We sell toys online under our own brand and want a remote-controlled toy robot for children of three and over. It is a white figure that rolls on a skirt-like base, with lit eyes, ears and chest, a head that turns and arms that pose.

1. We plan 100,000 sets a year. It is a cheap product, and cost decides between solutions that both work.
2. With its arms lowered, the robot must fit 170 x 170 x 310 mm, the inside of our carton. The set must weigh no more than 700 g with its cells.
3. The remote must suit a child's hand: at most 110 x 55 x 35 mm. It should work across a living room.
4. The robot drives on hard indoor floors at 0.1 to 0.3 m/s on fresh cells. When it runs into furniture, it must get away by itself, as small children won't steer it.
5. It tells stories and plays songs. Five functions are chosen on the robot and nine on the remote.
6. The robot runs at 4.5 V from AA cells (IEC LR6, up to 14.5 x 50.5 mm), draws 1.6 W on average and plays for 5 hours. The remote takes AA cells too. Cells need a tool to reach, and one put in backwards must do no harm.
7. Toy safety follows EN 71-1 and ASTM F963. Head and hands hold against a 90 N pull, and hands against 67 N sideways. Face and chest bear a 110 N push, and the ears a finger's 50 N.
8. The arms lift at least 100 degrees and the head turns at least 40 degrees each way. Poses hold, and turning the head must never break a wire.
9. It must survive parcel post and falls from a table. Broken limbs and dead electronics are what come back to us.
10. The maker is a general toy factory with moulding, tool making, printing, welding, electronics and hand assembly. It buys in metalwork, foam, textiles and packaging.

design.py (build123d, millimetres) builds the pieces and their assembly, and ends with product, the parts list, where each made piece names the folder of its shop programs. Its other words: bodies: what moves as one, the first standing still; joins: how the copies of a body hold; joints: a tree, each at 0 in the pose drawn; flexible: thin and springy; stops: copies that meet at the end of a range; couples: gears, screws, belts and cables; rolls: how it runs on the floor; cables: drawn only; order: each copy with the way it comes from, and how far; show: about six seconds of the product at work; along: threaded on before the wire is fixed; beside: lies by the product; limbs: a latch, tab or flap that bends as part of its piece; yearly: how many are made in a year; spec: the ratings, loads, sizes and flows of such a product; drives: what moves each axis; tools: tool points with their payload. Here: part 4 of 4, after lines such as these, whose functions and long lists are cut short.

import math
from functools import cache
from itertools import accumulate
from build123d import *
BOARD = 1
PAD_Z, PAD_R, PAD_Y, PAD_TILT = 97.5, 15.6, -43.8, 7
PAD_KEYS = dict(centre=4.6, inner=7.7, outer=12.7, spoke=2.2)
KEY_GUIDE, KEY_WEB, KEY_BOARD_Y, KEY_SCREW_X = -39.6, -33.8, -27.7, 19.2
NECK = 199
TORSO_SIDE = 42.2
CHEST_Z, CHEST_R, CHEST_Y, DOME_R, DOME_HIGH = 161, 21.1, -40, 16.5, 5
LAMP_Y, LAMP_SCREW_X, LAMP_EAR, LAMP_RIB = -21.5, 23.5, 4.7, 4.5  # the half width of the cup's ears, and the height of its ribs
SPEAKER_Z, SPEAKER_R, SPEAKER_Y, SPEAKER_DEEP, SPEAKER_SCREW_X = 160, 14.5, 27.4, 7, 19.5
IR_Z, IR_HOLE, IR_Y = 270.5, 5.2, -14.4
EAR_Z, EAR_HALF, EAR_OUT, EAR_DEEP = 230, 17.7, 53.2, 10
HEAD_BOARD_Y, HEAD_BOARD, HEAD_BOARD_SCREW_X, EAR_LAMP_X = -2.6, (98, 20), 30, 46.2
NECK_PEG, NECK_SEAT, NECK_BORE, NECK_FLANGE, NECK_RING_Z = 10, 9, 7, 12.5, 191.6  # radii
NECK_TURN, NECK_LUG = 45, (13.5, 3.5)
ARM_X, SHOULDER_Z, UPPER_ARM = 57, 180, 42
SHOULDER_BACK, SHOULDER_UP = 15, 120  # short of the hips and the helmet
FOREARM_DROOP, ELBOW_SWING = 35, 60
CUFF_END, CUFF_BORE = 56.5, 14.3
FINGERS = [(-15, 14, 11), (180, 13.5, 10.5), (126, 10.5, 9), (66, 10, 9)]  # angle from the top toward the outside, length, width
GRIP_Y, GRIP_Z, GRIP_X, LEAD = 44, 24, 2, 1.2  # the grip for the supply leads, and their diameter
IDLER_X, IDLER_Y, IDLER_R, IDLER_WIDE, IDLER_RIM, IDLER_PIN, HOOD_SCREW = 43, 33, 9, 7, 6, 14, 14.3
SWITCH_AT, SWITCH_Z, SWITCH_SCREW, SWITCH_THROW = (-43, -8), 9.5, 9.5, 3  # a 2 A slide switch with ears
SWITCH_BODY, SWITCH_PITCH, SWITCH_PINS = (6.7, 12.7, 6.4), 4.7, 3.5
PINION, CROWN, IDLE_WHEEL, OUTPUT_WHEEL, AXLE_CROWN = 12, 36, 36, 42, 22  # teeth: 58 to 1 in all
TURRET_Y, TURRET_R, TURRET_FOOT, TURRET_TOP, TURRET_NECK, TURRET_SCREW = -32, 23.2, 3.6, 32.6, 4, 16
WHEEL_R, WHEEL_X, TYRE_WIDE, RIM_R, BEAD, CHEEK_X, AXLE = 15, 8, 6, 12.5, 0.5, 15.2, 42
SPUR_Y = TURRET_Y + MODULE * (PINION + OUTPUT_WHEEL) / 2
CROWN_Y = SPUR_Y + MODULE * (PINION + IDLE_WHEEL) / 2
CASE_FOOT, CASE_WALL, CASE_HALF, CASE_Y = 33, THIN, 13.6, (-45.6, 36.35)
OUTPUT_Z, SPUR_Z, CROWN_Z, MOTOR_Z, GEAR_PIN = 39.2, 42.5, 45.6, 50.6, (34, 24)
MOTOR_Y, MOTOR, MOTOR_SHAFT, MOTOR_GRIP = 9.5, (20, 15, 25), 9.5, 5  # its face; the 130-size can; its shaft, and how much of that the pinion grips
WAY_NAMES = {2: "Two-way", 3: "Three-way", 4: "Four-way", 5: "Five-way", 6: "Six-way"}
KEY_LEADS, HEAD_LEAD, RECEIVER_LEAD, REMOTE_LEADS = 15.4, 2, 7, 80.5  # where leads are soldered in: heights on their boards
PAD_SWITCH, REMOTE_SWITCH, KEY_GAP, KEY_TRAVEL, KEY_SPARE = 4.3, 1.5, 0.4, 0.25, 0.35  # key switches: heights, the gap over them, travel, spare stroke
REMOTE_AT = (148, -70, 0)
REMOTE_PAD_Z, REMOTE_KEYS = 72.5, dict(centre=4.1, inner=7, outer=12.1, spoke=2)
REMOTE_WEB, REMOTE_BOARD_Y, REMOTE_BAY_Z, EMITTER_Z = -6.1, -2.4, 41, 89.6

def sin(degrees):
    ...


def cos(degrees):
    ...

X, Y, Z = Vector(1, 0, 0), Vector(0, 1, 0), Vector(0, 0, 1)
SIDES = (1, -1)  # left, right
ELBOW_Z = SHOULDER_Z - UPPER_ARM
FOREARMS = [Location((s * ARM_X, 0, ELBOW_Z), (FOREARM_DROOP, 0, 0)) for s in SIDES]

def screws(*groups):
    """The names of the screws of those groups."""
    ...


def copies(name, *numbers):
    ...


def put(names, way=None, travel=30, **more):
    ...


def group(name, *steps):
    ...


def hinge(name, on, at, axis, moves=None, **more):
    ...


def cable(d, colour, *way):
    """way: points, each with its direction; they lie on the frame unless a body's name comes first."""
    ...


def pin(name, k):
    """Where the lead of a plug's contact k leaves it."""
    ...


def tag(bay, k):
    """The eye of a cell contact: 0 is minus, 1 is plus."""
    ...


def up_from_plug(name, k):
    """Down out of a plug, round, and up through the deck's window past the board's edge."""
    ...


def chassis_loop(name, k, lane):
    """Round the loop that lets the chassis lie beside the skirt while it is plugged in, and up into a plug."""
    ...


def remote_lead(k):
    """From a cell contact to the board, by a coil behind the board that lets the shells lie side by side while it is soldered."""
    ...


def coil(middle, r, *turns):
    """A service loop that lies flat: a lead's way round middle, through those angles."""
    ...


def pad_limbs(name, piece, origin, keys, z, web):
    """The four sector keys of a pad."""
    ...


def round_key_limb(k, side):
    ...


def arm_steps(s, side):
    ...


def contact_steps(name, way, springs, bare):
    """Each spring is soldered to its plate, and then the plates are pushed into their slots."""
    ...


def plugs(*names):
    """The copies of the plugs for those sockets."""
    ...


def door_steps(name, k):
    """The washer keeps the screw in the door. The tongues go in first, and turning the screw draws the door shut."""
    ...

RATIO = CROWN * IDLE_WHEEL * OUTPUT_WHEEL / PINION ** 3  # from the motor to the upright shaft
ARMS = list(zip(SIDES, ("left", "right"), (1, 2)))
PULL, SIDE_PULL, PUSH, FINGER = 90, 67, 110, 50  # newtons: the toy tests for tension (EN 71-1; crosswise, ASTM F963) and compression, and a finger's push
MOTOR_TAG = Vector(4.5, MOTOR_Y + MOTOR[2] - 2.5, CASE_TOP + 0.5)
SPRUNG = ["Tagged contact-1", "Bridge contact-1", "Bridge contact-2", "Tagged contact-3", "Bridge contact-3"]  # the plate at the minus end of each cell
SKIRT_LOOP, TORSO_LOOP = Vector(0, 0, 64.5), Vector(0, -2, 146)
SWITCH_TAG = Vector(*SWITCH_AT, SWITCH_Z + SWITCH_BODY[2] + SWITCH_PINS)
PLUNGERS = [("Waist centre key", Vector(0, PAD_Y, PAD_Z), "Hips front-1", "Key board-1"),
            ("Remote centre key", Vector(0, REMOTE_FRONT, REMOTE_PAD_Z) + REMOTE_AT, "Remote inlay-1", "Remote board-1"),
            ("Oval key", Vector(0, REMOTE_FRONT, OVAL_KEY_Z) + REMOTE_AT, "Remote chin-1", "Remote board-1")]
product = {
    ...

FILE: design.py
    "joins": [
        ["Motor pinion-1", "Motor shaft-1", "press"], ["Axle pinion-1", "Upright shaft-1", "press"], ["Output gear-1", "Upright shaft-1", "press"], ["Axle crown-1", "Axle-1", "press"],
        *[join for k in (1, 2) for join in ([f"Wheel-{k}", "Axle-1", "press"], [f"Tyre-{k}", f"Wheel-{k}", "press"], [f"Shoulder disc-{k}", f"Upper arm outer-{k}", "glue"],
                                            [f"Side band-{k}", "Skirt-1", "glue"])],
        ["Chest lamp-1", "Lamp cup-1", "glue"], ["Speaker pad-1", "Speaker clamp-1", "glue"], ["Infrared receiver-1", "Helmet front-1", "glue"], ["Infrared emitter-1", "Remote board-1", "solder"],
        *[[f"{word} socket-1", *join] for word in WAY_NAMES.values() for join in (("Main board-1", "solder"), (f"{word} plug-1", "press"))],
        *[[f"Cell spring-{k + 1}", plate, "solder"] for k, plate in enumerate(SPRUNG)],
        *[[plate, "Floor plate-1", "press"] for plate in copies("Tagged contact", 1, 2) + copies("Bridge contact", 1, 2)],
        *[[plate, "Remote back-1", "press"] for plate in copies("Tagged contact", 3, 4) + copies("Bridge contact", 3)],
    ],
    "joints": [
        {"name": "switch", "type": "slide", "on": "frame", "moves": "switch", "at": [*SWITCH_AT, SWITCH_Z], "axis": Y, "range": [0, SWITCH_THROW]},
        *[{"name": key.lower(), "type": "slide", "on": "frame", "moves": key.lower(), "at": at, "axis": Y, "range": [0, KEY_GAP + KEY_TRAVEL]} for key, at, *_ in PLUNGERS],
        hinge("upright", "frame", [0, TURRET_Y, OUTPUT_Z], Z),
        hinge("turret", "upright", [0, TURRET_Y, CASE_FOOT], Z),
        hinge("axle", "turret", [0, TURRET_Y, WHEEL_R], X),
        hinge("spur", "frame", [0, SPUR_Y, SPUR_Z], Z),
        hinge("crown", "frame", [0, CROWN_Y, CROWN_Z], Z),
        hinge("motor", "frame", [0, MOTOR_Y, MOTOR_Z], Y),
        *[hinge(f"{side} idler", "frame", [s * IDLER_X, IDLER_Y, IDLER_R], X) for s, side, _ in ARMS],
        hinge("neck", "frame", [0, 0, NECK], Z, "head", range=[-NECK_TURN, NECK_TURN], holds_by=["Neck ring-1", "Torso front-1"]),
        *[hinge(f"{side} shoulder", "frame", [s * TORSO_SIDE, 0, SHOULDER_Z], -X, f"{side} upper arm", range=[-SHOULDER_BACK, SHOULDER_UP],
                holds_by=[f"Shoulder ring-{k}", "Torso front-1"]) for s, side, k in ARMS],
        *[hinge(f"{side} elbow", f"{side} upper arm", [s * ARM_X, 0, ELBOW_Z], X, f"{side} forearm", range=[0, ELBOW_SWING], after={f"{side} shoulder": ELBOW_SWING},
                holds_by=[f"Elbow ring-{k}", f"Upper arm outer-{k}"]) for s, side, k in ARMS],
    ],
    "stops": [
        *[{"joint": "switch", "at": at, "between": ["Power switch lever-1", "Power switch-1"]} for at in (0, SWITCH_THROW)],
        *[{"joint": key.lower(), "at": at, "between": [f"{key}-1", stop]} for key, _, *stops in PLUNGERS for at, stop in zip((0, KEY_GAP + KEY_TRAVEL), stops)],
        *[{"joint": "neck", "at": s * NECK_TURN, "between": ["Helmet back-1", "Torso back-1"]} for s in SIDES],
        *[{"joint": f"{side} shoulder", "at": at, "between": [f"Shoulder hub-{k}", stop]}
          for _, side, k in ARMS for at, stop in ((-SHOULDER_BACK, "Torso back-1"), (SHOULDER_UP, "Torso front-1"))],
        *[{"joint": f"{side} elbow", "at": at, "between": [f"{side.title()} forearm outer-1", f"Upper arm outer-{k}"]} for _, side, k in ARMS for at in (0, ELBOW_SWING)],
    ],
    # A differential: while the turret stands, the upright shaft turns in it and drives the wheels; when they are blocked, it takes the turret round and steers.
    "couples": [
        {"follows": "axle", "drive": "turret", "ratio": -PINION / AXLE_CROWN, "between": ["Axle crown-1", "Axle pinion-1"]},
        {"follows": "spur", "drive": "upright", "ratio": -OUTPUT_WHEEL / PINION, "between": ["Spur gear-1", "Output gear-1"]},
        {"follows": "crown", "drive": "spur", "ratio": -IDLE_WHEEL / PINION, "between": ["Crown gear-1", "Spur gear-1"]},
        {"follows": "motor", "drive": "crown", "ratio": CROWN / PINION, "between": ["Motor pinion-1", "Crown gear-1"]},
    ],
    "limbs": [*pad_limbs("waist", "Waist keys", (0, 0, 0), PAD_KEYS, PAD_Z, KEY_WEB), *pad_limbs("remote", "Remote keys", REMOTE_AT, REMOTE_KEYS, REMOTE_PAD_Z, REMOTE_WEB),
              *[round_key_limb(k, side) for k, side in enumerate((1, -1, 1))]],
    "rolls": {"along": -Y, "wheels": [["axle", "Tyre-1"], ["left idler", "Idler-1"], ["right idler", "Idler-2"]], "driven_by": "axle"},
    "drives": [{"joint": "upright", "by": ["Motor-1", "Motor shaft-1"], "rated": 0.017, "peak": 0.05, "speed": round(8300 * 6 / RATIO)}],
    "tools": [{"on": f"{side.title()} claw-1", "at": (place * Pos(0, -CUFF_END - FINGERS[0][1], 0)).position, "payload_kg": 0} for (_, side, _), place in zip(ARMS, FOREARMS)],  # rigid claws
    "beside": ["Remote back-1"],
    # Rails. +4.5 V: three AA cells, through the 2 A slide switch, then a reverse guard and a 1.1 A resettable fuse on the main board; 0.35 A running, 1 A for the second of a stall.
    #   +3.3 V: regulator on the main board, 30 mA, for the voice controller and the sound memory. +3 V: two AA cells in the remote, with a 0.2 A fuse and a reverse guard; 0.1 A in pulses.
    # Motor: MOSFET Q1 (5.7 A) with flyback diode, socket J2. The controller reads the shunt R7, and stops the motor after 1 s over 0.45 A (a stall takes 0.48 A on cells run down to 3.3 V).
    # Speaker: amplifier U4. Chest lamp: MOSFET Q2 and its resistor. Both share the torso's socket J4, whose middle way is empty, as is the first of J2.
    # Keys: five inputs of the controller, socket J5. Eye and ear lamps: Q2; infrared receiver: one input; both by the four leads through the neck, socket J3.
    # The slide switch cuts everything; there is no brake, encoder or stop button.
    # A drop of hot melt relieves each soldered lead, and gears, shafts and the neck ring are greased: neither is drawn
    "cables": [
        cable(1.2, "red", (tag(0, 1), Z - X + Y * 0.8), (SWITCH_TAG + Vector(10, 5, 11), -X - Y * 0.6), (SWITCH_TAG, -Z)),
        cable(1.2, "red", (SWITCH_TAG + Y * SWITCH_PITCH, Z), (Vector(-22, 9, GRIP_Z + 2), X + Y * 0.3), (Vector(-GRIP_X, GRIP_Y - 8, GRIP_Z), Y), (Vector(-GRIP_X, GRIP_Y + 1, GRIP_Z), Y),
              (Vector(-GRIP_X, 50, GRIP_Z + 5), Z), (Vector(-20, 35, 60), Z - Y - X), *chassis_loop("cells", 0, 3)),
        cable(1.2, "black", (tag(0, 0), Z - X - Y), (Vector(GRIP_X, GRIP_Y + 1.5, GRIP_Z), -Y), (Vector(GRIP_X, GRIP_Y - 1, GRIP_Z), -Y), (Vector(GRIP_X, 38.3, GRIP_Z + 4.7), Z),
              (Vector(-8, 39, 61), Z * 2 - X * 2 - Y), *chassis_loop("cells", 1, 2)),
        *[cable(1.2, colour, (Vector(s * MOTOR_TAG.X, MOTOR_TAG.Y, MOTOR_TAG.Z), Z), (Vector(s * MOTOR_TAG.X - 5, MOTOR_TAG.Y, SKIRT_LOOP.Z + 1.5 * k), -X), *chassis_loop("motor", k + 1, 1 - k))
          for k, s, colour in ((0, -1, "orange"), (1, 1, "blue"))],
        *[cable(1, colour, *up_from_plug("torso", k), (Vector(-4.5 + 1.4 * k, 8, 130), Z), *coil(TORSO_LOOP, 14.4 - 1.2 * k, 180, 270, 360), (Vector(4 - 8 * k, SPEAKER_Y - 3.2, SPEAKER_Z - 10.5), Y))
          for k, colour in enumerate(("yellow", "white"))],
        *[cable(1, colour, *up_from_plug("torso", k + 3), (Vector(-3 + 1.4 * k, 8, 112), Z - Y + X * 0.5), (Vector(3 + 1.4 * k, -5, 128), Z), (Vector(1 + 1.4 * k, -8.5, 147), Z + X * 0.5), *coil(TORSO_LOOP + Z * 8, 10 + 1.2 * k, 0, 90, 180),
                (Vector(1 - 2 * k, LAMP_Y + 5, CHEST_Z), -Y)) for k, colour in enumerate(("red", "black"))],
        *[cable(1, "grey", *up_from_plug("keys", k), (Vector(pin("keys", k).X, 12, 97), -Y), (Vector(pin("keys", k).X, -8, 102), Z - Y),
                (Vector(pin("keys", k).X, KEY_BOARD_Y + BOARD, PAD_Z + KEY_LEADS), -Y)) for k in range(6)],
        *[cable(1, colour, *up_from_plug("head", k), (Vector(9 + x, -8, 114), Z + Y), (Vector(2 + x, 12, 130), Z), *coil(TORSO_LOOP, 10.2 + x, 180, 270, 360), (Vector(x, 3, 162), Z),
                (Vector(x, 1, NECK_RING_Z - 6), Z), ("head", Vector(x, 1, NECK + 2), Z),
                ("head", Vector(x, 11, 221), Z), ("head", Vector(2 * k - 3, HEAD_BOARD_Y + BOARD, EAR_Z + HEAD_LEAD), -Y))
          for k, (x, colour) in enumerate(((-1.8, "red"), (-0.6, "green"), (0.6, "black"), (1.8, "yellow")))],
        *[cable(0.9, colour, ("head", Vector(x, HEAD_BOARD_Y + BOARD, EAR_Z + RECEIVER_LEAD), Y), ("head", Vector(x, 10, 250), Z), ("head", Vector(x, IR_Y + 1.7, IR_Z - 6.5), -Y))
          for x, colour in ((-2, "yellow"), (0, "black"), (2, "red"))],
        *[cable(0.9, colour, *remote_lead(k)) for k, colour in enumerate(("black", "red"))],
    ],
    "order": [
        put("Skirt"), put("Front plate", -Y), put(screws("plate"), -Z, 60),
        *[put(f"Side band-{k}", path=[X * -12 * s, Z * -55]) for s, _, k in ARMS],
        group("main board", put("Main board"), *[put(f"{word} socket", -Z, 12) for word in WAY_NAMES.values()]),
        put("@main board", Z), put(screws("main_board"), Z),
        group("body",
              put("Torso front"), put("Chest dome", Y, 50), group("lamp", put("Lamp cup"), put("Chest lamp", Y, 15)), put("@lamp", Y, 45), put(screws("lamp"), Y),
              group("head", put("Helmet front"), put("Visor", Y, 50), put("Eye mask", Y, 50), put("Eye lens", Y, 45), put("Light baffle", Y, 40), put(screws("baffle"), Y),
                    put(copies("Ear lens", 1, 2), Y), put("Infrared receiver", Y), put("Head board", Y), put(screws("head_board"), Y),
                    put("Helmet back", Y, 50), put(screws("helmet"), Y, 60), put("Neck ring", -Z, 10)),
              put("@head", Y, 60), arm_steps(1, "left"), put("@left arm", Y, 100), arm_steps(-1, "right"), put("@right arm", Y, 100),
              group("back", put("Torso back"), put("Speaker", -Y, 45), group("clamp", put("Speaker clamp"), put("Speaker pad", Y, 10)), put("@clamp", -Y, 40), put(screws("speaker"), -Y, 40)),
              put("@back", Y, 60), put(screws("torso"), Y, 60),
              group("key pad", put("Hips front"), put(["Waist keys", "Waist centre key"], Y, 50), put("Key board", Y, 40), put(screws("key_board"), Y, 40)),
              put("@key pad", -Y, 50), put("Hips back", Y, 60), put(screws("hips"), Y, 60)),
        # The body's leads drop through the deck's window, and are plugged in from below.
        put("@body", Z, 40), put(screws("deck"), -Z, 80), put(plugs("head", "torso", "keys"), -Z, 80),
        group("chassis",
              put("Floor plate"), *contact_steps("robot", -Z, (1, 2, 3), "Tagged contact-2"), put(["Power switch", "Power switch lever"], Z), put(screws("switch"), Z),
              *[step for _, side, k in ARMS for step in (group(f"{side} idler", put(f"Idler-{k}"), put(f"Idler pin-{k}", X, 20)), put(f"@{side} idler", Z), put(f"Idler hood-{k}", Z))],
              put(screws("hoods"), Z),
              group("drive",
                    put("Gear case"), put("Turret", -Z, 15), group("upright", put("Upright shaft"), put("Axle pinion-1", -Z, 10)), put("@upright", -Z, 50), put("Output gear", Z),
                    put(copies("Gear pin", 1, 2), Z), put("Spur gear", Z), put("Crown gear", Z),
                    group("motor", put(["Motor", "Motor shaft"]), put("Motor pinion-1", -Y, 10)), put("@motor", Z), put("Gear lid", Z), put(screws("lid"), Z),
                    group("axle", put("Axle"), put("Axle crown", -X),
                          *[step for s, side, k in ARMS for step in (group(f"{side} wheel", put(f"Wheel-{k}"), put(f"Tyre-{k}", X * s, 10)), put(f"@{side} wheel", X * s, 20))]),
                    put("@axle", -Z), put("Turret cover", -Z), put(screws("turret"), -Z)),
              put("@drive", Z, 50), put(screws("case"), -Z, 45)),
        # The chassis lies beside the skirt while its two plugs go in.
        put(plugs("cells", "motor"), -Z, 80), put("@chassis", -Z, 70), put(screws("floor"), -Z),
        put(copies("Cell", 1, 2, 3), -Z), *door_steps("Cell door", 0),
        group("remote",
              put("Remote front"), put("Remote chin", -Y, 15), put("Remote inlay", Y, 15), put(["Remote keys", "Remote centre key", "Oval key"], Y, 15),
              group("remote board", put("Remote board"), put("Infrared emitter", -Y, 10)), put("@remote board", Y, 15), put(screws("remote_board"), Y),
              # The two leads are soldered to the board while the shells lie side by side.
              group("remote back", put("Remote back"), *contact_steps("remote", Y, (4, 5), "Tagged contact-4")), put("@remote back", Y), put(screws("remote"), Y, 40),
              put(copies("Cell", 4, 5), Y), *door_steps("Remote door", 1)),
        put("@remote", X),
    ],
    "show": [
        {"move": {"switch": SWITCH_THROW}, "seconds": 0.3}, {"light": True, "seconds": 0.3},
        {"move": {"remote centre key": KEY_GAP + KEY_TRAVEL}, "seconds": 0.15}, {"move": {"remote centre key": 0}, "seconds": 0.15},
        {"move": {"upright": 1440, "turret": -1440}, "seconds": 1.2, "steady": True},
        {"move": {"upright": 1620}, "seconds": 0.8},
        {"move": {"left shoulder": 110, "right shoulder": 70, "neck": NECK_TURN}, "seconds": 1},
        {"move": {"left elbow": ELBOW_SWING, "right elbow": ELBOW_SWING, "neck": -NECK_TURN}, "seconds": 1},
        {"move": {"left elbow": 0, "right elbow": 0, "neck": 0, "upright": 1800}, "seconds": 0.6},
        {"move": {"left shoulder": 0, "right shoulder": 0, "upright": 2520, "turret": -2160}, "seconds": 0.8},
    ],
    # The mass is an estimate: 455 g for the robot and 85 g for the remote, both with cells.
    "spec": {"size": [None, None, 280], "grams": 540, "volts": 4.5, "watts": 1.6, "run_hours": 5,
             "loads": [{"on": "Helmet front-1", "newtons": PULL, "way": Z}, {"on": "Left claw-1", "newtons": PULL, "way": [0, -cos(FOREARM_DROOP), -sin(FOREARM_DROOP)]},
                       {"on": "Right claw-1", "newtons": SIDE_PULL, "way": -X}, {"on": "Chest dome-1", "newtons": PUSH, "way": Y},
                       {"on": "Visor-1", "newtons": PUSH, "way": Y}, {"on": "Ear lens-1", "newtons": FINGER, "way": Y}]},
}
